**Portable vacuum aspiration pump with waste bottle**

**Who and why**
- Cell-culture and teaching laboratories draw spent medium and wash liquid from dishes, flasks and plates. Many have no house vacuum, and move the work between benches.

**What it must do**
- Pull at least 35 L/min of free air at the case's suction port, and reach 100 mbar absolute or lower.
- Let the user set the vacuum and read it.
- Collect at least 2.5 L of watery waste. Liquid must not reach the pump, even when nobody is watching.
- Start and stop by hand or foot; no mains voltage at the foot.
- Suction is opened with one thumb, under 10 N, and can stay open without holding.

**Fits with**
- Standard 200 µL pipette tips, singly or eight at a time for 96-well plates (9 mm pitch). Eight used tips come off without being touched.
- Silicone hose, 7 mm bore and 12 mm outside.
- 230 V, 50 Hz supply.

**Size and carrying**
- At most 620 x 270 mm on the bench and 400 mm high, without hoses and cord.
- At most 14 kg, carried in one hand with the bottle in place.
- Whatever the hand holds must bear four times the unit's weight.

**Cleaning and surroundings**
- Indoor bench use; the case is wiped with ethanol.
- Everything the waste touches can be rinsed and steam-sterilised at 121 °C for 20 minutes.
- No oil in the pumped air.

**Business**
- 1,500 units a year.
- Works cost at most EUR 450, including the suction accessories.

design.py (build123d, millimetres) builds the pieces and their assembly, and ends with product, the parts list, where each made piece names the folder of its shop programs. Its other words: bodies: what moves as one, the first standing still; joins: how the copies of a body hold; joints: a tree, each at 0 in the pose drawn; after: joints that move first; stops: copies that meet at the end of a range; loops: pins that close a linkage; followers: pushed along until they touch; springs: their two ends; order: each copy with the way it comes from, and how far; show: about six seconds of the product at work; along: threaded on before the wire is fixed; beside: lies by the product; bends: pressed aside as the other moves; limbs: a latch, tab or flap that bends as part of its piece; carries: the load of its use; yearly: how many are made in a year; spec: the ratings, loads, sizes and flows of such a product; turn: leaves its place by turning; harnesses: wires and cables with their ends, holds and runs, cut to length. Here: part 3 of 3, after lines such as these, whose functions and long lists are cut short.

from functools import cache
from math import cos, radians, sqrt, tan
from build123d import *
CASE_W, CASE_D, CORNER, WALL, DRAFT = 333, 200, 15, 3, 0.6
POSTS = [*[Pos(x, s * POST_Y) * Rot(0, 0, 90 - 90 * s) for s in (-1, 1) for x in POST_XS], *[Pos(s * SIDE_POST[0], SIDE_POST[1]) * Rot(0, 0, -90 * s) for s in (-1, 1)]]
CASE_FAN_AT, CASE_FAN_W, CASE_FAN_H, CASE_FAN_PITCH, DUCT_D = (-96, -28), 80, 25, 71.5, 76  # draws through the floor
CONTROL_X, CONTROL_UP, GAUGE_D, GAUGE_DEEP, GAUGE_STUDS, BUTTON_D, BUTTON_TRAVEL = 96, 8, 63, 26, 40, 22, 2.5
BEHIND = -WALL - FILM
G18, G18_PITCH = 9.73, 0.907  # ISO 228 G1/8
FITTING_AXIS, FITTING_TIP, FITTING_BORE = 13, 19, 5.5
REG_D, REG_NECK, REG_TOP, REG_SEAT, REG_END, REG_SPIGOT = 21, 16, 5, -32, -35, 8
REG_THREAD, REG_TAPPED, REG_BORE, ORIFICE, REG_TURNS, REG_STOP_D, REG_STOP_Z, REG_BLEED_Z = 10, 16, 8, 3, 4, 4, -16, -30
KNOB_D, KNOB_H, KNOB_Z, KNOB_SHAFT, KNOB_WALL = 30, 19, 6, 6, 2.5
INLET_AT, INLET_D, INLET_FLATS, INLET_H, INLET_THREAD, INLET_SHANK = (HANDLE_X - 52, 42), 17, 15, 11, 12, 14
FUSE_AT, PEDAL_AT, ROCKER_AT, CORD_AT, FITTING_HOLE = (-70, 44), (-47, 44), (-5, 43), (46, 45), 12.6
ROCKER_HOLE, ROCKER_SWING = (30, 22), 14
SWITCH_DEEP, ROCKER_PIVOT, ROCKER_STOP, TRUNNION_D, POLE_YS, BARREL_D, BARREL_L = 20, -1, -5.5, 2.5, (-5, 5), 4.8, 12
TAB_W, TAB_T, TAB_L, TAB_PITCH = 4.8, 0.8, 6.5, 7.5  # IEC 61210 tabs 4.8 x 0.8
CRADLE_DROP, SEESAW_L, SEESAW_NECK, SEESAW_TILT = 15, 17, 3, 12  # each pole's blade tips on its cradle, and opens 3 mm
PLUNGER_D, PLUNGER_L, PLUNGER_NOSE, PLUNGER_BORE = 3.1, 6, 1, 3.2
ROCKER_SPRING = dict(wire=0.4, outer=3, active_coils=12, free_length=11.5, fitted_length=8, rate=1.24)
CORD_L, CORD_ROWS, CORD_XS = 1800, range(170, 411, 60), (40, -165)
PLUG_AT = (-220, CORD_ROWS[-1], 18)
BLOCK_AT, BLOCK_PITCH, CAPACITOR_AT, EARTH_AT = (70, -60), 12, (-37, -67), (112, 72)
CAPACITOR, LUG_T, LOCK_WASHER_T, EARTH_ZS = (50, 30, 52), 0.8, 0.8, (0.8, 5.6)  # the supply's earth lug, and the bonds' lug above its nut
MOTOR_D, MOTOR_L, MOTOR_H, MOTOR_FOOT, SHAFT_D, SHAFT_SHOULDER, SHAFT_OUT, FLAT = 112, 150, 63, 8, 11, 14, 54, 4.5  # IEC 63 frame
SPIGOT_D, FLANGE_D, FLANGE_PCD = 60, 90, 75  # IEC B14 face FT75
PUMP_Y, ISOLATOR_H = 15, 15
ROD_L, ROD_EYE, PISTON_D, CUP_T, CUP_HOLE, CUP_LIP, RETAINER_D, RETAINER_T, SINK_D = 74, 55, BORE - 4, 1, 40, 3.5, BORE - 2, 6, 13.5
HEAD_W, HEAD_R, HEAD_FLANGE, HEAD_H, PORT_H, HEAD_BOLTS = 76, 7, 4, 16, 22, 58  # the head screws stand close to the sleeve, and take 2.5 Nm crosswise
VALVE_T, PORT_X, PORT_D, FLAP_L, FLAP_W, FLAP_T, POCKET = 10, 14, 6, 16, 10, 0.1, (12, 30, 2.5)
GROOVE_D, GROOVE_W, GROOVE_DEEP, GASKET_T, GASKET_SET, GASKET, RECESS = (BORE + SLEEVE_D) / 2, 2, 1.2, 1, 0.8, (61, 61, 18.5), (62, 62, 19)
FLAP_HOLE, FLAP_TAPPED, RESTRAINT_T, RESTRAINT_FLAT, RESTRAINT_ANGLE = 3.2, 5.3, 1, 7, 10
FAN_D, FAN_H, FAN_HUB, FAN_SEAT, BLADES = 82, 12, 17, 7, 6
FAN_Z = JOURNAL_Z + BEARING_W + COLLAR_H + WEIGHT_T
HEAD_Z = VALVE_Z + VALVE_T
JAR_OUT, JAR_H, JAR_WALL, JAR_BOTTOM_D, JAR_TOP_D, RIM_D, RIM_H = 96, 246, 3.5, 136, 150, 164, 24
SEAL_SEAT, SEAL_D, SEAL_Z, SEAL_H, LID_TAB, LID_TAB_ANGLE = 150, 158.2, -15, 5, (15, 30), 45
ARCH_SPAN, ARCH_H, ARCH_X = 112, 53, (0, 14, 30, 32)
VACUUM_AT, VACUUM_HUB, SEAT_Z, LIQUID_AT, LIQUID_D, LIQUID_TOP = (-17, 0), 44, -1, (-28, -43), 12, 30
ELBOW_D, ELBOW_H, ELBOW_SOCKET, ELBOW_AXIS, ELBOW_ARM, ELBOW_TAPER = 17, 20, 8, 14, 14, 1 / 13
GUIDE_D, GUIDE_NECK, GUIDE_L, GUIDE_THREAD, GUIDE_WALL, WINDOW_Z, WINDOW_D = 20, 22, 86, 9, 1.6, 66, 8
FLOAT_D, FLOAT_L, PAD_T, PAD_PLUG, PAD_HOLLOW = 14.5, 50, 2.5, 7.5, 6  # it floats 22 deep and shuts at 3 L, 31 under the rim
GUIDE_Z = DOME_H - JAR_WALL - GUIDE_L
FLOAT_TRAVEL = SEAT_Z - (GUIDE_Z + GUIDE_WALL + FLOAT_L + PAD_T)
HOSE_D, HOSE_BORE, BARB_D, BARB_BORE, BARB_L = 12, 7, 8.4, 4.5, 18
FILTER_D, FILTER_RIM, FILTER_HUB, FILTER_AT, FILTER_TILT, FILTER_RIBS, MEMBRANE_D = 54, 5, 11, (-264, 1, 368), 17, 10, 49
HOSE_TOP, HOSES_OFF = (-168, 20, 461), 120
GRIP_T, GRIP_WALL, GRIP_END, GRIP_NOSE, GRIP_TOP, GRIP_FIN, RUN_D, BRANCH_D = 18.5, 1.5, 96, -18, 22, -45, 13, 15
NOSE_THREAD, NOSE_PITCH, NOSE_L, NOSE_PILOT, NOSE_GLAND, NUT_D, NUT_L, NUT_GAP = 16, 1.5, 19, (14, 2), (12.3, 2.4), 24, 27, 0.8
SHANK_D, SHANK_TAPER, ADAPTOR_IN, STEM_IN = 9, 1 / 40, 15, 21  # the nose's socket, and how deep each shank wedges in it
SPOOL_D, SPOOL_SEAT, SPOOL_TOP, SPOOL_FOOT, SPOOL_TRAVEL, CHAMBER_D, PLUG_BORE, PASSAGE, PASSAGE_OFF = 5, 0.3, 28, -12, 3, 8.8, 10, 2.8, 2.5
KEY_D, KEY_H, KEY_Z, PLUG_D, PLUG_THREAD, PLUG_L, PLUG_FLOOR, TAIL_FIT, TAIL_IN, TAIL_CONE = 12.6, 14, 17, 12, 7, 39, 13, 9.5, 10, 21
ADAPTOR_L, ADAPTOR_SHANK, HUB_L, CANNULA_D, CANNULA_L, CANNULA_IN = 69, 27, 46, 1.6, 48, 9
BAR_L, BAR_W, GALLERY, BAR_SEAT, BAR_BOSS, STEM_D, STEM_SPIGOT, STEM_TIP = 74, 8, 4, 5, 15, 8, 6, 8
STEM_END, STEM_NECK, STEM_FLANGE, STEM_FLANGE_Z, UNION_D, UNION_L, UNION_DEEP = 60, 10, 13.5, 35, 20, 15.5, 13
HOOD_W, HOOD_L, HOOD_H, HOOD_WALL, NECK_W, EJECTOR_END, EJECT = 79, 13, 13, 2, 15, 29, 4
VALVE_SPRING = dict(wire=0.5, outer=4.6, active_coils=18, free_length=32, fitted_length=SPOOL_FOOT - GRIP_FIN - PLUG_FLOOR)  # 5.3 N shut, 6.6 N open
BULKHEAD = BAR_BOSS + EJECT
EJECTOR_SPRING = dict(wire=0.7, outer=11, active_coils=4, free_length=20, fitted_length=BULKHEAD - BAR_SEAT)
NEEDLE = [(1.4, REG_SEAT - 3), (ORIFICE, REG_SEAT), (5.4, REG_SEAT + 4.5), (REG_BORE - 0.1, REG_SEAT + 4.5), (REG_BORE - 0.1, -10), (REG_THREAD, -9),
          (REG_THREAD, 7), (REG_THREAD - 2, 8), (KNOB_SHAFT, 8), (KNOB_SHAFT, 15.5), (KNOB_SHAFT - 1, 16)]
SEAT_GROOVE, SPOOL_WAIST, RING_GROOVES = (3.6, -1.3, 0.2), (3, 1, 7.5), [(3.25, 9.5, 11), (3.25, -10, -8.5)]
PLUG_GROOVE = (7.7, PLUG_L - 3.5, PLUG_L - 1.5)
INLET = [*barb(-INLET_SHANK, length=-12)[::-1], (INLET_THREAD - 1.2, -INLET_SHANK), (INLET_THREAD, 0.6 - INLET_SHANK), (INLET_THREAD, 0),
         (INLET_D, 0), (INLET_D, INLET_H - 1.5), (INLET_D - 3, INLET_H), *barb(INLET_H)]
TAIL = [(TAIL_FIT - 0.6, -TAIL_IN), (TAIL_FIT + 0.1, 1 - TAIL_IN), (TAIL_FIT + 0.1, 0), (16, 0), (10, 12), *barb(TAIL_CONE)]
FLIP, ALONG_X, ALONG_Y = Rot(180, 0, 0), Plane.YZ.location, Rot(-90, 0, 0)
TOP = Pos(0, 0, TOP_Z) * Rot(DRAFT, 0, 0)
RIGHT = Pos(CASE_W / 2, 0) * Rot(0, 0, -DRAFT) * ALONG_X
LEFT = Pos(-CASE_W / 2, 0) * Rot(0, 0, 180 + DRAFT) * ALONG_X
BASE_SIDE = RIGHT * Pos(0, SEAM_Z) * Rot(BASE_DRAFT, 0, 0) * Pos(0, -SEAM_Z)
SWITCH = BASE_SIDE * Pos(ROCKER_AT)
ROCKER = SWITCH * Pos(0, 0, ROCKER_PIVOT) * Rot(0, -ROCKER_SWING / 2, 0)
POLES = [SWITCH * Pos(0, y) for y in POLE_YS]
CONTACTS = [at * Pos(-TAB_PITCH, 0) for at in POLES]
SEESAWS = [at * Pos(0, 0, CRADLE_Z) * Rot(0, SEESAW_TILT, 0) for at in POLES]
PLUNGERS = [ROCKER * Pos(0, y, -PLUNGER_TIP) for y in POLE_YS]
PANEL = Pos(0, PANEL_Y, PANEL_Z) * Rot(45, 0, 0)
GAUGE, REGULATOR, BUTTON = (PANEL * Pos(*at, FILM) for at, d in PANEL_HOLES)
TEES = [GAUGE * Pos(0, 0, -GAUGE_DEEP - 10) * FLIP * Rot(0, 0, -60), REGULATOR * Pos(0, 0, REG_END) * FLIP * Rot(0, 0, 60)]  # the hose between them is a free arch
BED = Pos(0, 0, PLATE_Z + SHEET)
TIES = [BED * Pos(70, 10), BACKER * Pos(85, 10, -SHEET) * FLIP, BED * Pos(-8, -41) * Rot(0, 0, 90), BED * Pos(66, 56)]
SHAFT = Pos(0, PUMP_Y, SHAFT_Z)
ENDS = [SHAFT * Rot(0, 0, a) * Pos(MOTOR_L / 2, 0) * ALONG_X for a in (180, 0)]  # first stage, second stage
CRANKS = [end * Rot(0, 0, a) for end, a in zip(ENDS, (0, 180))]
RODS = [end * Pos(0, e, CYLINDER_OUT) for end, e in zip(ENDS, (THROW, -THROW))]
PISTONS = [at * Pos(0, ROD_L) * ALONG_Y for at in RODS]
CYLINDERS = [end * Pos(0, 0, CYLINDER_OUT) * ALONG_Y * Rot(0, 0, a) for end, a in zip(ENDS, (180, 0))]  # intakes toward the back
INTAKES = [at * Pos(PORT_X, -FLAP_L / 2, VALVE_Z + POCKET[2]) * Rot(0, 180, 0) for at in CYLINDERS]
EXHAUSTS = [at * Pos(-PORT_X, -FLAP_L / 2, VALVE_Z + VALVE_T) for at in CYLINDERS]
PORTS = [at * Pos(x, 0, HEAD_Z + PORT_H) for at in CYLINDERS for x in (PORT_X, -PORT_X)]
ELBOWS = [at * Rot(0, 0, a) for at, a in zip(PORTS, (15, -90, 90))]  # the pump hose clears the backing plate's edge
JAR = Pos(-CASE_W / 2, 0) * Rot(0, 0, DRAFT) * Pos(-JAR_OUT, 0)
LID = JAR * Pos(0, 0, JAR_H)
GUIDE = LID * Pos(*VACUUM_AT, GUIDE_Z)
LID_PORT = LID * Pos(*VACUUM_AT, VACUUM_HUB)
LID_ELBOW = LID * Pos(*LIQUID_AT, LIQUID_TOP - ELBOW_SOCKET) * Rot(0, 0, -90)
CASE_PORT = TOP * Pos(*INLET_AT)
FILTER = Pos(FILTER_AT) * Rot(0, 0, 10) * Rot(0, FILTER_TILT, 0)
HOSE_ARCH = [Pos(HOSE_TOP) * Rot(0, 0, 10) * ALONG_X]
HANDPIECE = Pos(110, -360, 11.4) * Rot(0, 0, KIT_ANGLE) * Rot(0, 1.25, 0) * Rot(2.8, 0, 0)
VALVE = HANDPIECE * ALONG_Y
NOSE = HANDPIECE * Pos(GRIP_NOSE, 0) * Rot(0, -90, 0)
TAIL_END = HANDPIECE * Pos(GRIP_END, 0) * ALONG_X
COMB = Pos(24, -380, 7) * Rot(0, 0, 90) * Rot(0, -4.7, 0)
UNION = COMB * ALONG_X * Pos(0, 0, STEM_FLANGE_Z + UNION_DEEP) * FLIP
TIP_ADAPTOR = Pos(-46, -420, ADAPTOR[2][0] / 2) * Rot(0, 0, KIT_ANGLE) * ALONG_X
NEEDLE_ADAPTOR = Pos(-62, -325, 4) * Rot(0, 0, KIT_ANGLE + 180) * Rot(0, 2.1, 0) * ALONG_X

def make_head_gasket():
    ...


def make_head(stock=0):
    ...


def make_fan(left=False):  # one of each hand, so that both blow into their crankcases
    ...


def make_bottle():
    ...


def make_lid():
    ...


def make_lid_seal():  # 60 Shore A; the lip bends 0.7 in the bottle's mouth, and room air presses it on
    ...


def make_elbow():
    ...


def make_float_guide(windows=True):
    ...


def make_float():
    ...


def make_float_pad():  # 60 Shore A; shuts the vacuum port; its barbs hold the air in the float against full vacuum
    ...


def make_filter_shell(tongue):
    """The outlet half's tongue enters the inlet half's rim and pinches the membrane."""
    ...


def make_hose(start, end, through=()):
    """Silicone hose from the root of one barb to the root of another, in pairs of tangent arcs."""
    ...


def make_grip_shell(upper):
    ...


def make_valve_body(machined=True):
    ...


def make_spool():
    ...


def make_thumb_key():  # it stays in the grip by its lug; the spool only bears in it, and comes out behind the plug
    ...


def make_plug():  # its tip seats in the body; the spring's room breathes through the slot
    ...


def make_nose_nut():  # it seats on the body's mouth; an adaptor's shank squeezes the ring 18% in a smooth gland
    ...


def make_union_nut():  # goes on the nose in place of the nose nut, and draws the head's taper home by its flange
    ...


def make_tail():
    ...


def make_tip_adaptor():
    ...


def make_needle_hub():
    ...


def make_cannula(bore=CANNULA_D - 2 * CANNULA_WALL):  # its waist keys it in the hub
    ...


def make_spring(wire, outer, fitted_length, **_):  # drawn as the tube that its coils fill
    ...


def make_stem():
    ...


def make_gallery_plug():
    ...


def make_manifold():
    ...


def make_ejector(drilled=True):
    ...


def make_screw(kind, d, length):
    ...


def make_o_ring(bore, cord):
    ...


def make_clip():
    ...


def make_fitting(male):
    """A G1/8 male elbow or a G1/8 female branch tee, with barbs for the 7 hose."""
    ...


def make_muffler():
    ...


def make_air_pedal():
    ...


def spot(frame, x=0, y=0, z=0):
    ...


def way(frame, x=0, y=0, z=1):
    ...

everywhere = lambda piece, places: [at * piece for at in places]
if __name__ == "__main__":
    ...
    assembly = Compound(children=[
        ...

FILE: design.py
        *everywhere(make_screw("ISO7380", 3, 5), [at * Pos(0, 0, FLAP_T + t) for valves, t in ((INTAKES, 0.5), (EXHAUSTS, RESTRAINT_T)) for at in valves]),  # Flapper screw
        *everywhere(make_head_gasket(), [at * Pos(0, 0, HEAD_Z - (GASKET_T - GASKET_SET) / 2) for at in CYLINDERS]),  # Head gasket
        *everywhere(make_head(), [at * Pos(0, 0, HEAD_Z) for at in CYLINDERS]),  # Head
        *everywhere(make_screw("ISO4762", 5, 50), [at * Pos(0, 0, HEAD_Z + HEAD_FLANGE) * bolt for at in CYLINDERS for bolt in GridLocations(HEAD_BOLTS, HEAD_BOLTS, 2, 2)]),  # Head screw
        CRANKS[0] * Pos(0, 0, FAN_Z) * make_fan(left=True),  # Left fan-1
        CRANKS[1] * Pos(0, 0, FAN_Z) * make_fan(),  # Fan-1
        *everywhere(make_clip(), [at * Pos(0, 0, FAN_Z + FAN_H) * Rot(0, 0, 90) for at in CRANKS]),  # Fan clip
        *everywhere(make_fitting(male=True), ELBOWS),  # Port elbow
        PORTS[-1] * make_muffler(),  # Muffler-1
        JAR * make_bottle(),  # Bottle-1
        LID * make_lid(),  # Lid-1
        LID * Pos(0, 0, SEAL_Z) * make_lid_seal(),  # Lid lip seal-1
        LID_ELBOW * make_elbow(),  # Lid elbow-1
        GUIDE * make_float_guide(),  # Float guide-1
        GUIDE * Pos(0, 0, GUIDE_WALL) * make_float(),  # Float-1
        GUIDE * Pos(0, 0, GUIDE_WALL + FLOAT_L) * make_float_pad(),  # Float pad-1
        FILTER * FLIP * make_filter_shell(tongue=False),  # Filter inlet shell-1
        FILTER * make_filter_shell(tongue=True),  # Filter outlet shell-1
        FILTER * Pos(0, 0, -1.1) * Cylinder(MEMBRANE_D / 2, 0.25),  # Filter membrane-1
        Location() * make_hose(LID_PORT, FILTER * FLIP * Pos(0, 0, FILTER_HUB)),  # Short hose-1
        Location() * make_hose(FILTER * Pos(0, 0, FILTER_HUB), CASE_PORT * Pos(0, 0, INLET_H), HOSE_ARCH),  # Long hose-1
        HANDPIECE * make_valve_body(),  # Valve body-1
        HANDPIECE * make_grip_shell(True),  # Upper grip shell-1
        HANDPIECE * make_grip_shell(False),  # Lower grip shell-1
        VALVE * make_spool(),  # Spool-1
        *everywhere(make_o_ring(3.2, 1), [VALVE * Pos(0, 0, (z0 + z1) / 2) for d, z0, z1 in RING_GROOVES]),  # Spool O-ring
        VALVE * Pos(0, 0, sum(SEAT_GROOVE[1:]) / 2) * make_o_ring(3.5, 1.5),  # Seat O-ring-1
        VALVE * Pos(0, 0, KEY_Z) * make_thumb_key(),  # Thumb button-1
        VALVE * Pos(0, 0, GRIP_FIN + PLUG_FLOOR) * make_spring(**VALVE_SPRING),  # Valve spring-1
        VALVE * Pos(0, 0, GRIP_FIN) * make_plug(),  # Valve plug-1
        VALVE * Pos(0, 0, GRIP_FIN + PLUG_GROOVE[1] + 1) * make_o_ring(7.5, 1.5),  # Plug O-ring-1
        NOSE * Pos(0, 0, NUT_GAP) * make_nose_nut(),  # Nose nut-1
        NOSE * Pos(0, 0, NOSE_L + NOSE_GLAND[1] / 2) * make_o_ring(9, 2),  # Nose O-ring-1
        TAIL_END * make_tail(),  # Hose tail-1
        TIP_ADAPTOR * make_tip_adaptor(),  # Tip adaptor-1
        NEEDLE_ADAPTOR * make_needle_hub(),  # Needle hub-1
        NEEDLE_ADAPTOR * Pos(0, 0, HUB_L - CANNULA_IN) * make_cannula(),  # Cannula-1
        COMB * make_manifold(),  # Manifold-1
        *everywhere(make_gallery_plug(), [COMB * Rot(a, 0, 0) * Pos(0, 0, BAR_L / 2) for a in (90, -90)]),  # Gallery plug
        COMB * make_ejector(),  # Ejector-1
        COMB * ALONG_X * Pos(0, 0, BAR_SEAT) * make_spring(**EJECTOR_SPRING),  # Ejector spring-1
        COMB * ALONG_X * make_stem(),  # Manifold stem-1
        UNION * make_union_nut(),  # Union nut-1
        Pos(-200, -370) * Rot(0, 0, 90) * make_air_pedal(),  # Air pedal-1
    ])


# ---- The product
def made(material, finish, *names, **more):
    return {name: {"folder": name.lower().replace(" ", "_"), "material": material, "finish": finish, **more} for name in names}


def bought(what, material, finish, *names, **more):
    return {name: {"bought": what, "material": material, "finish": finish, **more} for name in names}


def thread(male, d, pitch, z0, z1, frame=Location()):
    return {"male": male, "d": d, "pitch": pitch, "from": list(spot(frame, z=z0)), "to": list(spot(frame, z=z1))}


def copies(name, *numbers):
    return [f"{name}-{n}" for n in numbers]


def put(names, frame=Location(), travel=30):
    """A step along the frame's z; a negative travel comes from behind."""
    return {"put": [names] if isinstance(names, str) else names, "from": way(frame, z=travel).normalized(), "travel": abs(travel)}


def group(name, steps, frame=Location(), travel=30):
    return [{"group": name, "steps": steps}, put("@" + name, frame, travel)]


def joint(name, kind, on, frame, travel=None, **more):
    return {"name": name, "type": kind, "on": on, "moves": name, "at": spot(frame), "axis": way(frame), **({"range": travel} if travel else {}), **more}


def cylinder_steps(n):
    end, up, four = ENDS[n - 1], CYLINDERS[n - 1], range(4 * n - 3, 4 * n + 1)
    return [put(f"Crankcase-{n}", end, 90), put(copies("Flange screw", *four), end, 75),
            *group(f"crank {n}", [put(f"Piston rod-{n}"), put([f"Bearing outer ring-{n}", f"Bearing inner ring-{n}"], end), put(f"Eccentric-{n}", end),
                                  put(f"Set screw-{n}", CRANKS[n - 1] * ALONG_Y, 20)], end, 70),
            put(FANS[n - 1], end), put(f"Fan clip-{n}", CRANKS[n - 1] * ALONG_Y, -18),
            put(f"Piston cup-{n}", up), put(f"Retainer-{n}", up), put(f"Retainer screw-{n}", up), put(f"Sleeve-{n}", up, 40),
            *group(f"valves {n}", [put(f"Valve plate-{n}"), put([f"Flapper-{n}", f"Sleeve O-ring-{n}"], up, -10), put(f"Keeper-{n}", up, -10), put(f"Flapper screw-{n}", up, -10),
                                   put(f"Flapper-{n + 2}", up), put(f"Restraint-{n}", up), put(f"Flapper screw-{n + 2}", up)], up),
            put(f"Head gasket-{n}", up), put(f"Head-{n}", up), put(copies("Head screw", *four), up, 70)]


def end(on, by, frame, x=0, y=0, z=0, out=(0, 0, -1), **more):
    return {"on": on, "by": by, "at": spot(frame, x, y, z), "out": way(frame, *out), **more}


def tie(n, z):
    return {"tie": f"Tie mount-{n}", "at": spot(TIES[n - 1], z=z), "along": way(TIES[n - 1], 0, 1, 0)}


def barbed(on, frame, side=1):
    return end(on, "fitting", frame, side * FITTING_TIP, 0, FITTING_AXIS, (side, 0, 0))


def air_line(name, after, a, b, length, *points):
    return {"name": name, "after": after, "ends": {"a": a, "b": b}, "runs": [["a", length, *points, "b"]], "cables": [{"kind": "PU hose 10x7", "d": 10, "from": "a", "to": "b"}]}


def act(name, moves, to, grip, at, hold, by, curve, start=0):
    return {"act": name, "joint": moves, "from": start, "to": to, "grip": grip, "at": at, "hold": hold, "by": by, "curve": curve, "source": "worked"}


WHITE, BLUE, KIT_BLUE, BLACK, POM = "#f6f6f4 plastic", "#1d3461 plastic", "#151c6b plastic", "black plastic", "acetal (POM)"
FANS = ["Left fan-1", "Fan-1"]
# A start against full vacuum takes 1.6 Nm, and 0.3 for the cups.
MOTOR = "induction motor 230 V 200 W 1450 rpm, capacitor start and run, starting torque 2.5 Nm, IEC 63 B34, double shaft to order 11 x 54 with shoulders, flats and clip grooves, with thermal protector"
MAINS_SWITCH = ("snap-in rocker switch 30 x 22, two-pole, 250 V 16 A, operating force 6 N, "
                "with compression springs {wire} x {outer} x {free_length}, {active_coils} coils, free length {free_length}, {rate} N/mm").format(**ROCKER_SPRING)
SWITCH_PARTS = [f"{name}-{n}" for name in ("Rocker plunger", "Rocker spring", "Contact blade", "Cradle terminal", "Contact terminal") for n in (1, 2)]
VACUUM_GAUGE, PUSH_BUTTON = "vacuum gauge 63, 0 to -1 bar, G1/8 back entry", "latching push button switch 22 mm, 250 V 5 A, with earth terminal"
THREADS = {  # the G1/8 joints are sealed, and set to their angle, with thread sealant
    "Inlet barb": [thread(True, INLET_THREAD, 1, -INLET_SHANK, -2)],
    "Regulator body": [thread(True, REG_NECK, 1, REG_TOP, -1), thread(True, G18, G18_PITCH, REG_END - REG_SPIGOT, REG_END - 2), thread(False, REG_THREAD, 1, REG_TOP, REG_TOP - REG_TAPPED)],
    "Regulator needle": [thread(True, REG_THREAD, 1, NEEDLE[4][1], NEEDLE[7][1])],
    "Regulator nut": [thread(False, REG_NECK, 1, 0, 4)],
    "Gauge": [thread(True, G18, G18_PITCH, -GAUGE_DEEP - 10, -GAUGE_DEEP - 18), *[thread(True, 4, 0.7, -GAUGE_DEEP, -GAUGE_DEEP - 8, Pos(s * GAUGE_STUDS / 2, 0)) for s in (-1, 1)]],
    "Tee": [thread(False, G18, G18_PITCH, 0, 9)],
    "Port elbow": [thread(True, G18, G18_PITCH, 0, -7)],
    "Muffler": [thread(True, G18, G18_PITCH, 0, -7)],
    "Switch": [thread(True, BUTTON_D, 1, 0, -16)],
    "Switch nut": [thread(False, BUTTON_D, 1, BEHIND, BEHIND - 3)],
    "Fuse holder": [thread(True, 12, 1, 0, -12)],
    "Fuse nut": [thread(False, 12, 1, -WALL, -WALL - 3)],
    "Pedal switch": [thread(True, 12, 1, 6.5, -WALL)],
    "Pedal switch nut": [thread(False, 12, 1, 0, 6.5)],
    "Isolator": [thread(False, 6, 1, 0, 7), thread(True, 6, 1, ISOLATOR_H, ISOLATOR_H + 18)],
    "Motor": [thread(False, 5, 0.8, 0, -12, SHAFT.inverse() * face * at) for face in ENDS for at in PolarLocations(FLANGE_PCD / 2, 4, 45)],
    "Lid": [thread(False, GUIDE_NECK, 1.5, GUIDE_Z + GUIDE_L - GUIDE_THREAD, GUIDE_Z + GUIDE_L, Pos(VACUUM_AT))],
    "Float guide": [thread(True, GUIDE_NECK, 1.5, GUIDE_L, GUIDE_L - GUIDE_THREAD)],
    "Valve body": [thread(True, NOSE_THREAD, NOSE_PITCH, GRIP_NOSE - NOSE_L + NOSE_PILOT[1], GRIP_NOSE, ALONG_X), thread(False, PLUG_D, 1, GRIP_FIN, GRIP_FIN + PLUG_THREAD, ALONG_Y)],
    "Valve plug": [thread(True, PLUG_D, 1, 0, PLUG_THREAD)],
    "Nose nut": [thread(False, NOSE_THREAD, NOSE_PITCH, 0, NOSE_L - NUT_GAP - 1)],
    "Union nut": [thread(False, NOSE_THREAD, NOSE_PITCH, 0, UNION_DEEP)],
}
PIECES = {  # the cup's PTFE is a filled grade and the cannula's tube hard drawn
    **made("ABS V0", WHITE, "Cover", "Back"), **made("ABS V0", BLUE, "Base"), **made("ABS", WHITE, "Caddy"), **made("ABS", BLUE, "Knob"),
    **made("PA6-GF30", BLUE, "Handle"), **made("rubber NR", "black rubber", "Foot"), **made("galvanised steel DX51D", "zinc steel", "Backing plate", "Pump plate"),
    **made("stainless steel 304", "stainless steel", "Bottle holder", "Restraint", "Cannula", "Valve spring", "Ejector spring"),
    **made("PC", "#ffffff plastic", "Overlay"), **made("PC", BLUE, "Badge", "Side label"), **made(POM, "#e01818 plastic", "Inlet barb"),
    **made("brass C360", "brass", "Regulator body", "Regulator needle"), **made("aluminium A380", "aluminium", "Crankcase", "Piston rod", "Head"),
    **made("aluminium 6061-T6", "aluminium", "Retainer", "Sleeve", "Valve plate"), **made("sintered steel", "blackened steel", "Eccentric"),
    **made("PTFE", "#5a4a3a plastic", "Piston cup", flexible=True), **made("stainless spring steel 301", "stainless steel", "Flapper", flexible=True),
    **made("silicone", "#b5482f rubber", "Head gasket"), **made("silicone", "white rubber", "Float pad", "Lid lip seal"), **made("PA6", BLACK, "Fan", "Left fan"),
    **made("PC", "clear", "Bottle", "Lid", "Float guide"), **made("PP medical", "#eceeee plastic", "Float", "Lid elbow", "Filter inlet shell", "Filter outlet shell"),
    **made(POM, "#e4e4de plastic", "Valve body", "Upper grip shell", "Lower grip shell", "Valve plug"), **made("stainless steel 316", "stainless steel", "Spool"),
    **made(POM, KIT_BLUE, "Thumb button", "Nose nut", "Union nut", "Hose tail", "Tip adaptor", "Needle hub", "Manifold", "Ejector", "Manifold stem", "Gallery plug"),
    **{name: {"bought": size} for name, size in {
        "Washer": "ISO7089 M4", "Case screw": "TAPPING 4.2x16", "Nut": "ISO4032 M4", "Inlet nut": "ISO4035 M12x1", "Clinch nut M3": "CLINCH M3", "Clinch nut M4": "CLINCH M4",
        "Clinch nut M6": "CLINCH M6", "Earth stud": "STUD M4x18", "Earth lock nut": "ISO10511 M4", "Lock nut": "ISO7040 M6", "Keeper": "ISO7089 M3 A2", "Fan clip": "DIN6799 9",
        "Bearing inner ring": "BEARING 6005 2RS C4", "Bearing outer ring": "BEARING 6005 2RS C4"}.items()},
    **{name: {"bought": size + " with locking patch"} for name, size in {
        "Screw": "ISO7380 M4x12", "Foot screw": "ISO7045 M4x20", "Handle screw": "ISO4762 M6x16", "Stop screw": "ISO4762 M4x8", "Capacitor screw": "ISO7045 M4x8",
        "Block screw": "ISO7045 M3x20", "Case fan screw": "ISO7045 M4x30", "Isolator screw": "ISO7380 M6x8", "Flange screw": "ISO4762 M5x14", "Set screw": "ISO4026 M6x12",
        "Retainer screw": "ISO10642 M6x16 A2", "Flapper screw": "ISO7380 M3x5 A2", "Head screw": "ISO4762 M5x50"}.items()},
    **bought("serrated lock washer DIN 6798 A 4.3", "spring steel", "zinc steel", "Lock washer"), **bought("bonded sealing washer 6 x 11 x 1", "steel", "zinc steel", "Sealing washer"),
    **bought("spacer 4.3 x 7 x 6", "steel", "zinc steel", "Foot spacer"),
    **bought("axial fan 80 x 80 x 25, 230 V 5 W, 50 m3/h, double insulated", "PBT-GF30 V0", BLACK, "Case fan", grams=90),
    **{name + " O-ring": {"bought": "ORING " + size, "material": "rubber FKM"} for name, size in (("Needle", "5.5x1.5"), ("Sleeve", "68x1.5"))},
    **{name + " O-ring": {"bought": "ORING " + size, "material": "rubber EPDM"} for name, size in (("Spool", "3.2x1"), ("Seat", "3.5x1.5"), ("Plug", "7.5x1.5"), ("Nose", "9x2"))},  # fitted with silicone grease
    **bought("silicone hose 7 x 12", "silicone", "#efefec rubber", "Short hose", "Long hose", tube=HOSE_D),
    **bought("porous hydrophobic PTFE filter membrane 0.2 um on a heat-sealable PP backing, 49 x 0.25 disc", "PTFE", WHITE, "Filter membrane"),

    **bought(MOTOR, "aluminium", "dark grey paint", "Motor", grams=4800), **bought(MOTOR, "steel C45", "steel", "Motor shaft"),
    **bought(VACUUM_GAUGE, "stainless steel 304", "chrome", "Gauge", grams=110), **bought(VACUUM_GAUGE, "aluminium", "white paint", "Gauge dial"),
    **bought(VACUUM_GAUGE, "aluminium", "black paint", "Gauge pointer"), **bought(VACUUM_GAUGE, "PC", "clear", "Gauge window"),
    **bought("U-clamp for a 63 panel gauge", "steel", "zinc steel", "Gauge clamp"), **bought("panel nut M16x1", "brass", "brass", "Regulator nut"),
    **bought(PUSH_BUTTON, "stainless steel 304", "chrome", "Switch", "Switch button", grams=15), **bought("panel nut M22x1", "brass", "chrome", "Switch nut"),
    **bought("female branch tee G1/8, barbs for 7 hose, 5.5 bore", "brass", "brass", "Tee"), **bought("male elbow G1/8, barb for 7 hose, 5.5 bore", "brass", "brass", "Port elbow"),
    **bought("exhaust muffler G1/8", "PP", BLACK, "Muffler"), **bought("rubber isolator 20 x 15, 55 Shore A, M6 x 18 stud and M6 socket", "rubber NR", "black rubber", "Isolator", grams=18),
    **bought("panel fuse holder 5 x 20 with fuse T2A 250 V", "PBT-GF30 V0", BLACK, "Fuse holder"), **bought("panel nut M12x1", "PA6", BLACK, "Fuse nut"),
    **bought("panel air switch M12 for a pneumatic pedal, 250 V 10 A", "PA6 V0", BLACK, "Pedal switch"), **bought("round panel nut M12x1", "PA6", BLACK, "Pedal switch nut"),
    **bought("pneumatic foot pedal 90 x 30 with 2 m of air tube", "PVC", BLACK, "Air pedal", grams=150),
    **bought(MAINS_SWITCH, "spring steel", "steel", "Rocker spring"), **bought(MAINS_SWITCH, "brass C260", "silver", "Contact blade", "Cradle terminal", "Contact terminal"),
    **bought(MAINS_SWITCH, "PA6 V0", BLACK, "Mains switch", "Mains rocker", "Rocker plunger"), **bought("snap-in strain relief grommet for 6.8 cord", "PA6", BLACK, "Strain relief"),
    **bought("moulded mains plug CEE 7/7", "PVC", BLACK, "Mains plug"), **bought("motor capacitor 450 V, 6 uF run and 20 uF start, with built-in start cut-out", "PP V0", BLACK, "Capacitor"),
    **bought("terminal block 3-way 450 V, 6 mm2", "PA6 V0", WHITE, "Terminal block"), **bought("self-adhesive cable tie mount 19 x 19", "PA6", WHITE, "Tie mount"),
}
BROWN, BLACK_WIRE, BLUE_WIRE, EARTH = "0.75 mm2 brown", "0.75 mm2 black", "0.75 mm2 blue", "0.75 mm2 green-yellow"
BLOCK = BED * Pos(*BLOCK_AT, 6)
INLINE = {"by": "Mini-Fit 1x3", "at": (60, 78, 178), "row": (1, 0, 0), "after": "@cover"}  # cover and base part here, in the open back
CORD_FOLDS = [(CORD_XS[k % 2] + (-1) ** k * out, y - back, 4) for k, y in enumerate(CORD_ROWS) if k for out, back in ((0, 60), (30, 30), (0, 0))]
MAINS = {  # the rocker cuts both poles; behind it the air switch for the pedal lies in parallel with the panel button
    "name": "Mains", "after": "Strain relief-1",
    "ends": {"plug": end("Mains plug-1", "mould", Pos(PLUG_AT), out=(1, 0, 0)),
             "jacket": {"by": "strip", "at": spot(BASE_SIDE, *CORD_AT, -22), "along": (-1, 0, 0)},
             "fuse": end("Fuse holder-1", "spade 4.8", BASE_SIDE, *FUSE_AT, -28, row=(0, 1, 0), pitch=7),
             "pedal": end("Pedal switch-1", "spade 4.8", BASE_SIDE, *PEDAL_AT, -28, row=(0, 1, 0), pitch=7),
             "rocker": end("Mains switch-1", "spade 4.8", SWITCH, -TAB_PITCH / 2, 0, -SWITCH_DEEP - TAB_L, row=way(SWITCH, 0, 1, 0),
                           pins={str(n): spot(at, z=-SWITCH_DEEP - TAB_L) for n, at in enumerate([POLES[0], *CONTACTS, POLES[1]], 1)}),
             "pe": end("Earth stud-1", "ring M4", BED, *EARTH_AT, EARTH_ZS[0], (-0.6, -0.8, 0), row=(0, 0, 1)),
             "line": end("Terminal block-1", "ferrule", BLOCK, 10, out=(1, 0, 0), row=(0, 1, 0), pitch=BLOCK_PITCH)},
    "holds": {"grip": {"by": "Strain relief-1", "at": spot(BASE_SIDE, *CORD_AT, -3), "along": way(BASE_SIDE)},
              **{name: {"at": (102, y, 46), "along": (0, 1, 0)} for name, y in (("a", 26), ("b", -20), ("c", -36))}},
    "runs": [["plug", CORD_L, *CORD_FOLDS[::-1], (-60, CORD_ROWS[0], 4), (30, CORD_ROWS[0], 20), (120, 155, 60), (175, 130, 68), (198, 84, 60), "grip", 19, "jacket"], {"via": ["jacket", 51, "a"], "cover": "sleeve"},
             ["a", 48, "b", 16, "c", 37, "line"], ["a", 120, (108, 48, 52), (126, 60, 44), (134, 46, 35), (118, 36, 33), (104, 48, 33), "pe"], ["b", 32, "rocker"], ["b", 41, "pedal"], ["c", 48, "fuse"]],
    "cables": [{"kind": "3x0.75 mains cable", "d": 6.8, "from": "plug", "to": "jacket",
                "cores": [["L", "1", "1", "brown", 1.2], ["N", "2", "2", "blue", 1.2], ["PE", "3", "3", "green-yellow", 0]]}],
    "wires": [["L", "jacket.1", "fuse.1", BROWN, 1.2], ["LF", "fuse.2", "rocker.1", BROWN, 1.2], ["N", "jacket.2", "rocker.4", BLUE_WIRE, 1.2], ["PE", "jacket.3", "pe.1", EARTH],
              ["L1", "rocker.2", "line.1", BROWN, 1.2], ["N1", "rocker.3", "line.3", BLUE_WIRE, 1.2], ["L1", "pedal.1", "line.1", BROWN, 1.2], ["L2", "pedal.2", "line.2", BLACK_WIRE, 1.2]]}
DRIVE = {  # motor, plate and button are earthed
    "name": "Motor", "after": "Nut-11",
    "ends": {"load": end("Terminal block-1", "ferrule", BLOCK, -10, out=(-1, 0, 0), row=(0, 1, 0), pitch=BLOCK_PITCH),
             "motor": end("Motor-1", "lead", SHAFT, 25, -MOTOR_D / 2, out=(0, -1, 0), row=(1, 0, 0), pitch=3),
             "cap": end("Capacitor-1", "spade 4.8", BED, CAPACITOR_AT[0] + 22, CAPACITOR_AT[1], CAPACITOR[2], (0, 0, 1), row=(1, 0, 0), pitch=14),
             "inline": {**INLINE, "out": (0, 0, -1), "mates": "Button.inline"},
             "fan": end("Case fan-1", "lead", BED * Pos(CASE_FAN_AT), CASE_FAN_W / 2, -24, 8, (1, 0, 0), row=(0, 0, 1), pitch=3),
             "pe": end("Earth stud-1", "ring M4", BED, *EARTH_AT, EARTH_ZS[1], (-1, 0, 0), row=(0, 0, 1))},
    "holds": {"a": {"at": (32, -68, 88), "along": (0, 0, 1)}, "b": {"at": (32, -66, 58), "along": (0, 0, 1)}, "tie1": tie(1, 8), "tie3": tie(3, 7.4), "tie4": tie(4, 8)},
    "runs": [["motor", 38, "a", 32, "b", 38, "load"], ["a", 60, "cap"], ["b", 100, (62, -30, 48), "tie1", 48, "tie4", 44, "pe"], {"via": ["tie4", 148, (64, 80, 70), "inline"], "cover": "sleeve"},
             ["fan", 55, (-36, -48.5, 38), "tie3", 70, (24, -45, 38), "b"]],
    "wires": [["L1", "load.1", "inline.1", BROWN, 1.2], ["L2", "load.2", "inline.2", BLACK_WIRE, 1.2], ["L2", "load.2", "motor.1", BLACK_WIRE, 1.2],
              ["N1", "load.3", "motor.2", BLUE_WIRE, 1.2], ["Z1", "motor.3", "cap.1", "0.75 mm2 red", 0.6], ["Z2", "motor.4", "cap.2", "0.75 mm2 red", 0.6], ["PE", "motor.5", "pe.1", EARTH],
              ["PE", "inline.3", "pe.1", EARTH], ["L2", "load.2", "fan.1", "0.5 mm2 black", 0.1], ["N1", "load.3", "fan.2", "0.5 mm2 blue", 0.1]]}
BUTTON_LEAD = {  # fitted in the loose cover; its sleeve is the second insulation toward the handle's screws
    "name": "Button", "after": "Switch nut-1",
    "ends": {"button": end("Switch-1", "spade 4.8", BUTTON, z=-32, row=(1, 0, 0), pitch=7), "inline": {**INLINE, "out": (0, 0, 1), "mates": "Motor.inline"}},
    "holds": {"tie2": tie(2, 8)},
    "runs": [{"via": ["button", 115, (94, -38, 245), "tie2", 150, (70, 60, 270), "inline"], "cover": "sleeve"}],
    "wires": [["L1", "inline.1", "button.1", BROWN, 1.2], ["L2", "inline.2", "button.2", BLACK_WIRE, 1.2], ["PE", "inline.3", "button.3", EARTH]]}

product = {
    "name": "Portable vacuum aspirator with waste bottle", "yearly": 1500,
    "pieces": {name: {**piece, **({"threads": THREADS[name]} if name in THREADS else {})} for name, piece in PIECES.items()},
    "bodies": {
        "frame": ["Base-1"],
        "shaft": ["Motor shaft-1", *FANS, *(f"{name}-{n}" for name in ("Eccentric", "Set screw", "Bearing inner ring", "Fan clip") for n in (1, 2))],
        **{f"piston {n}": [f"{name}-{n}" for name in ("Piston rod", "Bearing outer ring", "Piston cup", "Retainer", "Retainer screw")] for n in (1, 2)},
        "knob": ["Regulator needle-1", "Needle O-ring-1", "Knob-1"], "mains": ["Mains rocker-1"], "start": ["Switch button-1"], "pointer": ["Gauge pointer-1"],
        **{f"plunger {n}": [f"Rocker plunger-{n}"] for n in (1, 2)}, **{f"contact {n}": [f"Contact blade-{n}"] for n in (1, 2)},
        "hoses": ["Short hose-1", "Long hose-1", "Filter inlet shell-1", "Filter outlet shell-1", "Filter membrane-1"],
        "bottle": ["Bottle-1"], "lid": ["Lid-1", "Lid lip seal-1", "Lid elbow-1", "Float guide-1"], "float": ["Float-1", "Float pad-1"],
        "valve": ["Thumb button-1"], "spool": ["Spool-1", "Spool O-ring-1", "Spool O-ring-2", "Seat O-ring-1"],
        "nose": ["Nose nut-1", "Nose O-ring-1"], "union": ["Union nut-1"], "ejector": ["Ejector-1"]},
    "joins": [
        *[[a, "Cover-1", "glue"] for a in ("Overlay-1", "Badge-1", "Side label-1")], ["Tie mount-2", "Backing plate-1", "glue"], *[[a, "Pump plate-1", "glue"] for a in copies("Tie mount", 1, 3, 4)],
        *[[a, "Base-1", "snap"] for a in ("Mains switch-1", "Strain relief-1")],
        *[[a, "Pump plate-1", "press"] for a in ["Earth stud-1", *copies("Clinch nut M3", 1, 2), *copies("Clinch nut M4", 1, 2, 3, 4, 5, 8, 9)]],
        *[[a, "Backing plate-1", "press"] for a in copies("Clinch nut M4", 6, 7) + copies("Clinch nut M6", 1, 2)],
        *[[f"{a}-{n}", f"{b}-{n}", "press"] for a, b in (("Bearing inner ring", "Eccentric"), ("Bearing outer ring", "Piston rod")) for n in (1, 2)],
        *[[a, "Motor shaft-1", "press"] for a in FANS], ["Knob-1", "Regulator needle-1", "press"],
        # pushed on by hand, and pulled off for cleaning or a new filter
        *[[f"{a}-1", f"{b}-1", "press"] for a, b in (("Lid elbow", "Lid"), ("Float pad", "Float"), ("Short hose", "Filter inlet shell"), ("Long hose", "Filter outlet shell"))],
        ["Needle hub-1", "Cannula-1", "overmould"], ["Filter membrane-1", "Filter outlet shell-1", "weld"],  # heat-sealed all round by its backing
        # ultrasonic welds, drawn without the beads that melt away
        *[[f"{a}-1", f"{b}-1", "weld"] for a, b in (("Filter inlet shell", "Filter outlet shell"), ("Upper grip shell", "Lower grip shell"), ("Hose tail", "Valve body"))],
        *[[a, "Manifold-1", "weld"] for a in ("Manifold stem-1", *copies("Gallery plug", 1, 2))]],
    "joints": [
        joint("shaft", "hinge", "frame", SHAFT * ALONG_X), *[joint(f"piston {n}", "hinge", "shaft", at) for n, at in enumerate(RODS, 1)],
        joint("knob", "screw", "frame", REGULATOR, [0, 360 * REG_TURNS], pitch=1, holds_by=["Needle O-ring-1", "Regulator body-1"]),
        joint("mains", "hinge", "frame", ROCKER * ALONG_Y, [0, ROCKER_SWING], holds_by=["Rocker plunger-1", "Contact blade-1"]),
        *[joint(f"plunger {n}", "slide", "mains", at, [0, 0.5]) for n, at in enumerate(PLUNGERS, 1)],
        *[joint(f"contact {n}", "hinge", "frame", at * ALONG_Y, [-2 * SEESAW_TILT, 0]) for n, at in enumerate(SEESAWS, 1)],
        joint("start", "slide", "frame", BUTTON * FLIP, [0, BUTTON_TRAVEL], holds_by=["Switch-1", "Switch button-1"]),
        joint("pointer", "hinge", "frame", GAUGE * Pos(0, 0, -5), [0, 270], holds_by="load"),
        # each hose bends and pulls off by itself, and lid and bottle need only the short one off
        joint("hoses", "slide", "frame", LID_PORT, [0, HOSES_OFF], loose=True, holds_by=["Long hose-1", "Inlet barb-1"]),
        joint("bottle", "slide", "frame", LID, [0, 30], loose=True, after={"hoses": HOSES_OFF}),
        joint("lid", "slide", "bottle", LID, [0, 80], loose=True, after={"hoses": HOSES_OFF}, holds_by=["Lid lip seal-1", "Bottle-1"]),
        joint("float", "slide", "lid", GUIDE, [0, FLOAT_TRAVEL], holds_by="load"),
        joint("valve", "turn-slide", "frame", VALVE * FLIP, {"slide": [0, SPOOL_TRAVEL], "turn": [-90, 90]}, after={"valve.slide": SPOOL_TRAVEL}),
        joint("spool", "slide", "frame", VALVE * FLIP, [0, SPOOL_TRAVEL]), joint("union", "hinge", "frame", UNION * Pos(0, 0, UNION_DEEP + 1)),
        joint("nose", "screw", "frame", NOSE, [0, 360 * NOSE_L / NOSE_PITCH], pitch=NOSE_PITCH, comes_out=True),
        joint("ejector", "slide", "frame", COMB * ALONG_X * FLIP, [0, EJECT])],
    "stops": [{"joint": "knob", "at": 0, "between": ["Regulator needle-1", "Regulator body-1"]}, {"joint": "knob", "at": 360 * REG_TURNS, "between": ["Regulator needle-1", "Stop screw-1"]},
              {"joint": "float", "at": FLOAT_TRAVEL, "between": ["Float pad-1", "Lid-1"]}, {"joint": "valve.slide", "at": SPOOL_TRAVEL, "between": ["Thumb button-1", "Valve body-1"]},
              {"joint": "ejector", "at": EJECT, "between": ["Ejector-1", "Manifold-1"]},
              *[{"joint": "mains", "at": a, "between": ["Mains rocker-1", "Mains switch-1"]} for a in (0, ROCKER_SWING)],
              *[{"joint": f"contact {n}", "at": a, "between": [f"Contact blade-{n}", on]} for n in (1, 2) for a, on in ((0, "Mains switch-1"), (-2 * SEESAW_TILT, f"Contact terminal-{n}"))]],
    "followers": [{"joint": "spool", "between": ["Spool-1", "Thumb button-1"], "toward": -1},
                  *[{"joint": f"contact {n}", "between": [f"Contact blade-{n}", "Mains rocker-1"], "toward": 1} for n in (1, 2)],
                  *[{"joint": f"plunger {n}", "between": [f"Rocker plunger-{n}", f"Contact blade-{n}"], "toward": -1} for n in (1, 2)]],
    # the cup in its sleeve guides each piston
    "loops": [{"type": "slot", "between": ["frame", f"piston {n}"], "at": spot(at, z=CUP_T - CUP_LIP), "axis": (1, 0, 0), "along": (0, 0, 1)} for n, at in enumerate(PISTONS, 1)],
    "bends": [*[[f"Piston cup-{n}", f"Sleeve-{n}"] for n in (1, 2)], ["Lid lip seal-1", "Bottle-1"]],
    "limbs": [{"name": f"flapper {n}", "of": f"Flapper-{n}", "box": [(-FLAP_W, RESTRAINT_FLAT, -1), (FLAP_W, 2 * FLAP_L, 1)], "at": spot(at, y=RESTRAINT_FLAT), "axis": way(at, 1, 0, 0), "range": [0, 8]}
              for n, at in enumerate(INTAKES + EXHAUSTS, 1)],
    "springs": [{"copy": "Valve spring-1", "from": ["frame", spot(VALVE, z=GRIP_FIN + PLUG_FLOOR)], "to": ["spool", spot(VALVE, z=SPOOL_FOOT)]},
                {"copy": "Ejector spring-1", "from": ["frame", spot(COMB, BAR_SEAT)], "to": ["ejector", spot(COMB, BULKHEAD)]},
                *[{"copy": f"Rocker spring-{n}", "from": ["mains", spot(at, z=PLUNGER_L + ROCKER_SPRING["fitted_length"])], "to": [f"plunger {n}", spot(at, z=PLUNGER_L)]}
                  for n, at in enumerate(PLUNGERS, 1)]],
    "beside": [name + "-1" for name in ("Valve body", "Upper grip shell", "Lower grip shell", "Thumb button", "Nose nut", "Union nut", "Hose tail", "Tip adaptor", "Needle hub", "Cannula",
                                        "Manifold", "Ejector", "Ejector spring", "Manifold stem", "Mains plug", "Air pedal")] + copies("Gallery plug", 1, 2),
    # the user joins hose tail and lid elbow with the 1 m of silicone hose 7 x 12 that is packed loose, and the pedal by its own air tube
    "harnesses": [MAINS, DRIVE, BUTTON_LEAD,  # air lines are drawn from tip to tip, and go 12 further over each barb
                  air_line("Stage hose", "Muffler-1", barbed("Port elbow-2", ELBOWS[1]), barbed("Port elbow-3", ELBOWS[2]), 162),
                  air_line("Inlet hose", "Tee-2", end("Inlet barb-1", "fitting", CASE_PORT, z=INLET[0][1]), barbed("Tee-1", TEES[0]), 230, (-70, 40, 256), (-25, 40, 256), (20, 20, 258), (28, -20, 256)),
                  air_line("Gauge hose", "Tee-2", barbed("Tee-1", TEES[0], -1), barbed("Tee-2", TEES[1]), 101),
                  air_line("Pump hose", "Tee-2", barbed("Tee-2", TEES[1], -1), {**barbed("Port elbow-1", ELBOWS[0]), "after": "@cover"}, 230, (-120, -10, 275), (-130, 40, 288), (-118, 77, 262))],
    "order": [  # threads are screwed, O-rings stretched on, and the needle hub is moulded over its cannula
        put("Base-1"),
        *group("plate", [put("Pump plate-1"), put(copies("Clinch nut M4", 1, 2, 3, 4)),
                         put(["Earth stud-1", *copies("Clinch nut M4", 5, 8, 9), *copies("Clinch nut M3", 1, 2)], FLIP),
                         put(["Capacitor-1", "Terminal block-1", "Case fan-1", "Lock washer-1", *copies("Tie mount", 1, 3, 4), *copies("Isolator", 1, 2, 3, 4)]),
                         put(["Capacitor screw-1", *copies("Block screw", 1, 2), *copies("Case fan screw", 1, 2)], travel=40), put(copies("Isolator screw", 1, 2, 3, 4), FLIP),
                         *group("pump", [put(["Motor-1", "Motor shaft-1"]), *cylinder_steps(1), *cylinder_steps(2), put(copies("Port elbow", 1, 2, 3)), put("Muffler-1")]),
                         put(copies("Lock nut", 1, 2, 3, 4), travel=9)], travel=60),
        put(copies("Foot", 1, 2, 3, 4), FLIP), put(copies("Foot spacer", 1, 2, 3, 4), FLIP), put(copies("Washer", 1, 2, 3, 4), FLIP), put(copies("Foot screw", 1, 2, 3, 4), FLIP, 40),
        put(["Mains switch-1", "Mains rocker-1", *SWITCH_PARTS], BASE_SIDE), put("Fuse holder-1", BASE_SIDE), put("Fuse nut-1", BASE_SIDE, -27), put("Pedal switch-1", BASE_SIDE, -12), put("Pedal switch nut-1", BASE_SIDE),
        put("Mains plug-1"), put("Strain relief-1", BASE_SIDE), *[put(name, travel=16) for name in ("Lock washer-2", "Nut-11", "Lock washer-3", "Earth lock nut-1")],
        *group("cover", [
            put("Cover-1"), put("Overlay-1", PANEL), put("Badge-1", ALONG_Y, -40),
            put(["Side label-1", "Caddy-1"], RIGHT), put("Bottle holder-1", LEFT),
            put(copies("Screw", *range(1, 7)), RIGHT, 16), put(copies("Washer", *range(5, 11)), RIGHT, -12), put(copies("Nut", *range(1, 7)), RIGHT, -12),
            put(copies("Screw", 7, 8), LEFT), put(copies("Washer", 11, 12), LEFT, -12), put(copies("Nut", 7, 8), LEFT, -12),
            *group("backing", [put("Backing plate-1"), put(["Tie mount-2", *copies("Clinch nut M6", 1, 2)], TOP, -10), put(copies("Clinch nut M4", 6, 7), TOP * ALONG_Y, -10)], TOP, -20),
            put(["Handle-1", "Inlet barb-1"], TOP), put(copies("Sealing washer", 1, 2), TOP, 40), put(copies("Handle screw", 1, 2), TOP, 60), put("Inlet nut-1", TOP, -30),
            put(["Gauge-1", "Gauge dial-1", "Gauge pointer-1", "Gauge window-1"], PANEL, 50), put("Gauge clamp-1", PANEL, -45), put(copies("Nut", 9, 10), PANEL, -12),
            put(["Switch-1", "Switch button-1"], PANEL, 40), put("Switch nut-1", PANEL, -35),
            *group("regulator", [put("Regulator body-1"), *group("needle", [put("Regulator needle-1"), put("Needle O-ring-1", PANEL, -15)], PANEL, 40),
                                 put("Stop screw-1", ALONG_X)], PANEL, -30),
            put("Regulator nut-1", PANEL), put("Knob-1", PANEL), put(copies("Tee", 1, 2), PANEL, -12)], travel=210),
        put("Back-1", ALONG_Y), put(copies("Screw", 9, 10), TOP * ALONG_Y), put(copies("Case screw", *range(1, len(POSTS) + 1)), FLIP, 65),
        put("Bottle-1"),
        *group("lid", [put("Lid-1"), put("Lid lip seal-1", FLIP, 15), put("Lid elbow-1"),
                       *group("guide", [put("Float-1"), put("Float pad-1"), put("Float guide-1", FLIP, 90)], FLIP, 70)], travel=80),
        *group("hoses", [put("Filter outlet shell-1"), put("Filter membrane-1", FILTER, -30), put("Filter inlet shell-1", FILTER, -30), put("Short hose-1", FILTER, -20), put("Long hose-1", FILTER, 20)], travel=22),
        *group("handpiece", [put("Valve body-1"), put("Lower grip shell-1", HANDPIECE, -30), put("Thumb button-1", HANDPIECE), put("Upper grip shell-1", HANDPIECE),
                             *group("spool", [put("Spool-1"), put(["Seat O-ring-1", "Spool O-ring-1"], VALVE), put("Spool O-ring-2", VALVE, -10)], VALVE, -75),
                             put("Valve spring-1", VALVE, -45), *group("plug", [put("Valve plug-1"), put("Plug O-ring-1", VALVE)], VALVE, -45),
                             *group("nose", [put("Nose nut-1"), put("Nose O-ring-1", NOSE, -25)], NOSE), put("Hose tail-1", TAIL_END)]),
        put("Air pedal-1"), put("Tip adaptor-1"), *group("needle adaptor", [put("Cannula-1"), put("Needle hub-1", NEEDLE_ADAPTOR, -15)]),
        *group("head", [put("Manifold-1"), put("Gallery plug-1", COMB * ALONG_Y, -10), put("Gallery plug-2", COMB * ALONG_Y, 10),
                        put("Ejector spring-1", COMB * ALONG_X), put("Ejector-1", COMB),
                        *group("stem", [put("Manifold stem-1"), put("Union nut-1", UNION, 45)], COMB * ALONG_X, 35)])],
    "show": [{"move": {"mains": ROCKER_SWING}, "seconds": 0.3}, {"move": {"start": BUTTON_TRAVEL}, "seconds": 0.5}, {"move": {"shaft": 1440, "pointer": 245}, "seconds": 2, "steady": True},
             {"move": {"shaft": 2520, "knob": 720, "pointer": 140}, "seconds": 1.5, "steady": True},
             {"move": {"shaft": 3600, "valve.slide": SPOOL_TRAVEL, "float": FLOAT_TRAVEL}, "seconds": 1.5, "steady": True},
             {"move": {"start": 0, "valve.slide": 0, "pointer": 0, "ejector": EJECT}, "seconds": 0.8}],
    "carries": [{"on": ["Bottle-1"], "newtons": 30}, {"on": ["Caddy-1"], "newtons": 10}],
    "spec": {
        "volts": 230, "watts": 200, "grams": 12000, "range_c": [5, 121], "meets": ["water", "autoclave"],  # bottle, lid, filter and kit are autoclaved, with the valve plug out; the case is wiped
        "wetted": [name + "-1" for name in ("Bottle", "Lid", "Lid lip seal", "Lid elbow", "Float guide", "Float", "Float pad", "Valve body", "Spool", "Seat O-ring", "Valve plug",
                                            "Hose tail", "Tip adaptor", "Needle hub", "Cannula", "Manifold", "Manifold stem", "Gallery plug", "Spool O-ring", "Plug O-ring", "Nose O-ring")],
        "mates": [["Tip adaptor-1", "tip cone 200"], ["Manifold-1", "tip cone 200"], ["Manifold-1", "pitch 9"], ["Head-1", "G1/8"]],
        "loads": [{"on": "Handle-1", "newtons": 470, "way": (0, 0, 1)}, {"on": "Bottle holder-1", "newtons": 75, "at": spot(JAR, z=JAR_H / 2), "way": (0, 0, -1)}, {"in": "Bottle-1", "bar": -0.93}],
        "flows": [
            {"of": "air", "bar": -0.93, "in": spot(LID_ELBOW, ELBOW_ARM + BARB_L - 2, 0, ELBOW_AXIS), "out": spot(CASE_PORT, z=INLET[0][1] + 2),
             "open": {"float": 0}, "shut": {"float": FLOAT_TRAVEL}, "bore": 4},
            {"of": "air", "bar": -0.93, "in": spot(REGULATOR, REG_D / 2 - 2, 0, REG_BLEED_Z), "out": spot(REGULATOR, z=REG_END - REG_SPIGOT + 1),
             "open": {"knob": 360 * REG_TURNS}, "shut": {"knob": 0}},
            *[{"of": "air", "bar": -0.93, "in": spot(PORTS[2 * n - 2]), "out": spot(PORTS[2 * n - 1]),
               "open": {f"flapper {n}": 8, f"flapper {n + 2}": 8}, "shut": {f"flapper {n}": 0, f"flapper {n + 2}": 0}} for n in (1, 2)],
            {"of": "water", "bar": -0.93, "in": spot(NOSE, z=NOSE_L - 2), "out": spot(TAIL_END, z=TAIL[-1][1] - 2), "open": {"valve.slide": SPOOL_TRAVEL}, "shut": {"valve.slide": 0}}],
        "acts": [
            act("close the bottle", "lid", 0, "Lid-1", spot(LID, ARCH_X[1] + 8, 0, ARCH_H), "Bottle-1", [["Lid lip seal-1", "Bottle-1"]], [[20, -2], [14, -2], [8, 35], [0, 30]], start=20),
            act("open the bottle", "lid", 20, "Lid-1", spot(LID * Rot(0, 0, LID_TAB_ANGLE), RIM_D / 2 + LID_TAB[0] / 2), "Bottle-1", [["Lid lip seal-1", "Bottle-1"]], [[0, 40], [8, 32], [14, 2], [20, 2]]),
            act("seat the bottle", "bottle", 0, "Bottle-1", spot(LID, 0, -RIM_D / 2, -RIM_H / 2), "Base-1", ["weight"], [[30, -7], [0, -7]], start=30),
            act("hose on barb", "hoses", 0, "Long hose-1", spot(CASE_PORT, HOSE_D / 2, 0, INLET_H + BARB_L), "Base-1",
                [["Long hose-1", "Inlet barb-1"], ["Short hose-1", "Lid-1"]], [[BARB_L, 0], [12, 20], [0, 70]], start=BARB_L),
            act("switch the mains on", "mains", ROCKER_SWING, "Mains rocker-1", spot(ROCKER, 9, 0, 1.8), "Base-1",
                [*copies("Rocker spring", 1, 2), *[[f"Rocker plunger-{n}", f"Contact blade-{n}"] for n in (1, 2)]], [[0, 6], [5, 5], [ROCKER_SWING / 2, 0], [9, -2], [ROCKER_SWING, -3]]),
            act("key press", "start", BUTTON_TRAVEL, "Switch button-1", spot(BUTTON, z=2.4), "Base-1", ["bought switch's spring and latch"], [[0, 2], [2, 5], [BUTTON_TRAVEL, 4]]),
            act("set the vacuum", "knob", 360 * REG_TURNS, "Knob-1", spot(REGULATOR, KNOB_D / 2 - 0.4, 0, KNOB_Z + KNOB_H / 2), "Base-1",
                [["Needle O-ring-1", "Regulator body-1"]], [[0, 60], [20, 40], [360 * REG_TURNS, 40]]),
            act("fitting nut", "nose", 0, "Nose nut-1", spot(NOSE, 0, NUT_D / 2 - 1, 9), "Valve body-1", [["Nose nut-1", "Valve body-1"]], [[720, 5], [15, 5], [0, 300]], start=720),
            act("open the handpiece", "valve.slide", SPOOL_TRAVEL, "Thumb button-1", spot(VALVE, z=KEY_Z + KEY_H), "Upper grip shell-1",
                ["Valve spring-1", ["Spool O-ring-1", "Valve body-1"], ["Spool O-ring-2", "Valve plug-1"]], [[0, 7], [SPOOL_TRAVEL, 8]]),
            act("lock the handpiece open", "valve.turn", 90, "Thumb button-1", spot(VALVE, KEY_D / 2, 0, KEY_Z + KEY_H - 1.5), "Upper grip shell-1",
                ["friction of the spool's end and of the lug"], [[0, 3], [20, 12], [90, 12]]),
            {"act": "tip on", "mate": "tip 200", "grip": "Tip adaptor-1", "at": spot(TIP_ADAPTOR, SHANK_D / 2, 0, ADAPTOR_SHANK / 2), "from": 0, "to": 7,
             "by": ["taper of the tip"], "curve": [[0, 0], [6.4, 0.5], [7, 15]], "source": "worked"},
            act("tip eject", "ejector", EJECT, "Ejector-1", spot(COMB, EJECTOR_END + 2.5, 0, 16), "Union nut-1", ["Ejector spring-1", "friction of eight tips"],
                [[0, 3], [1, 3.5], [1.3, 35], [2, 4], [EJECT, 4.8]])]},
}
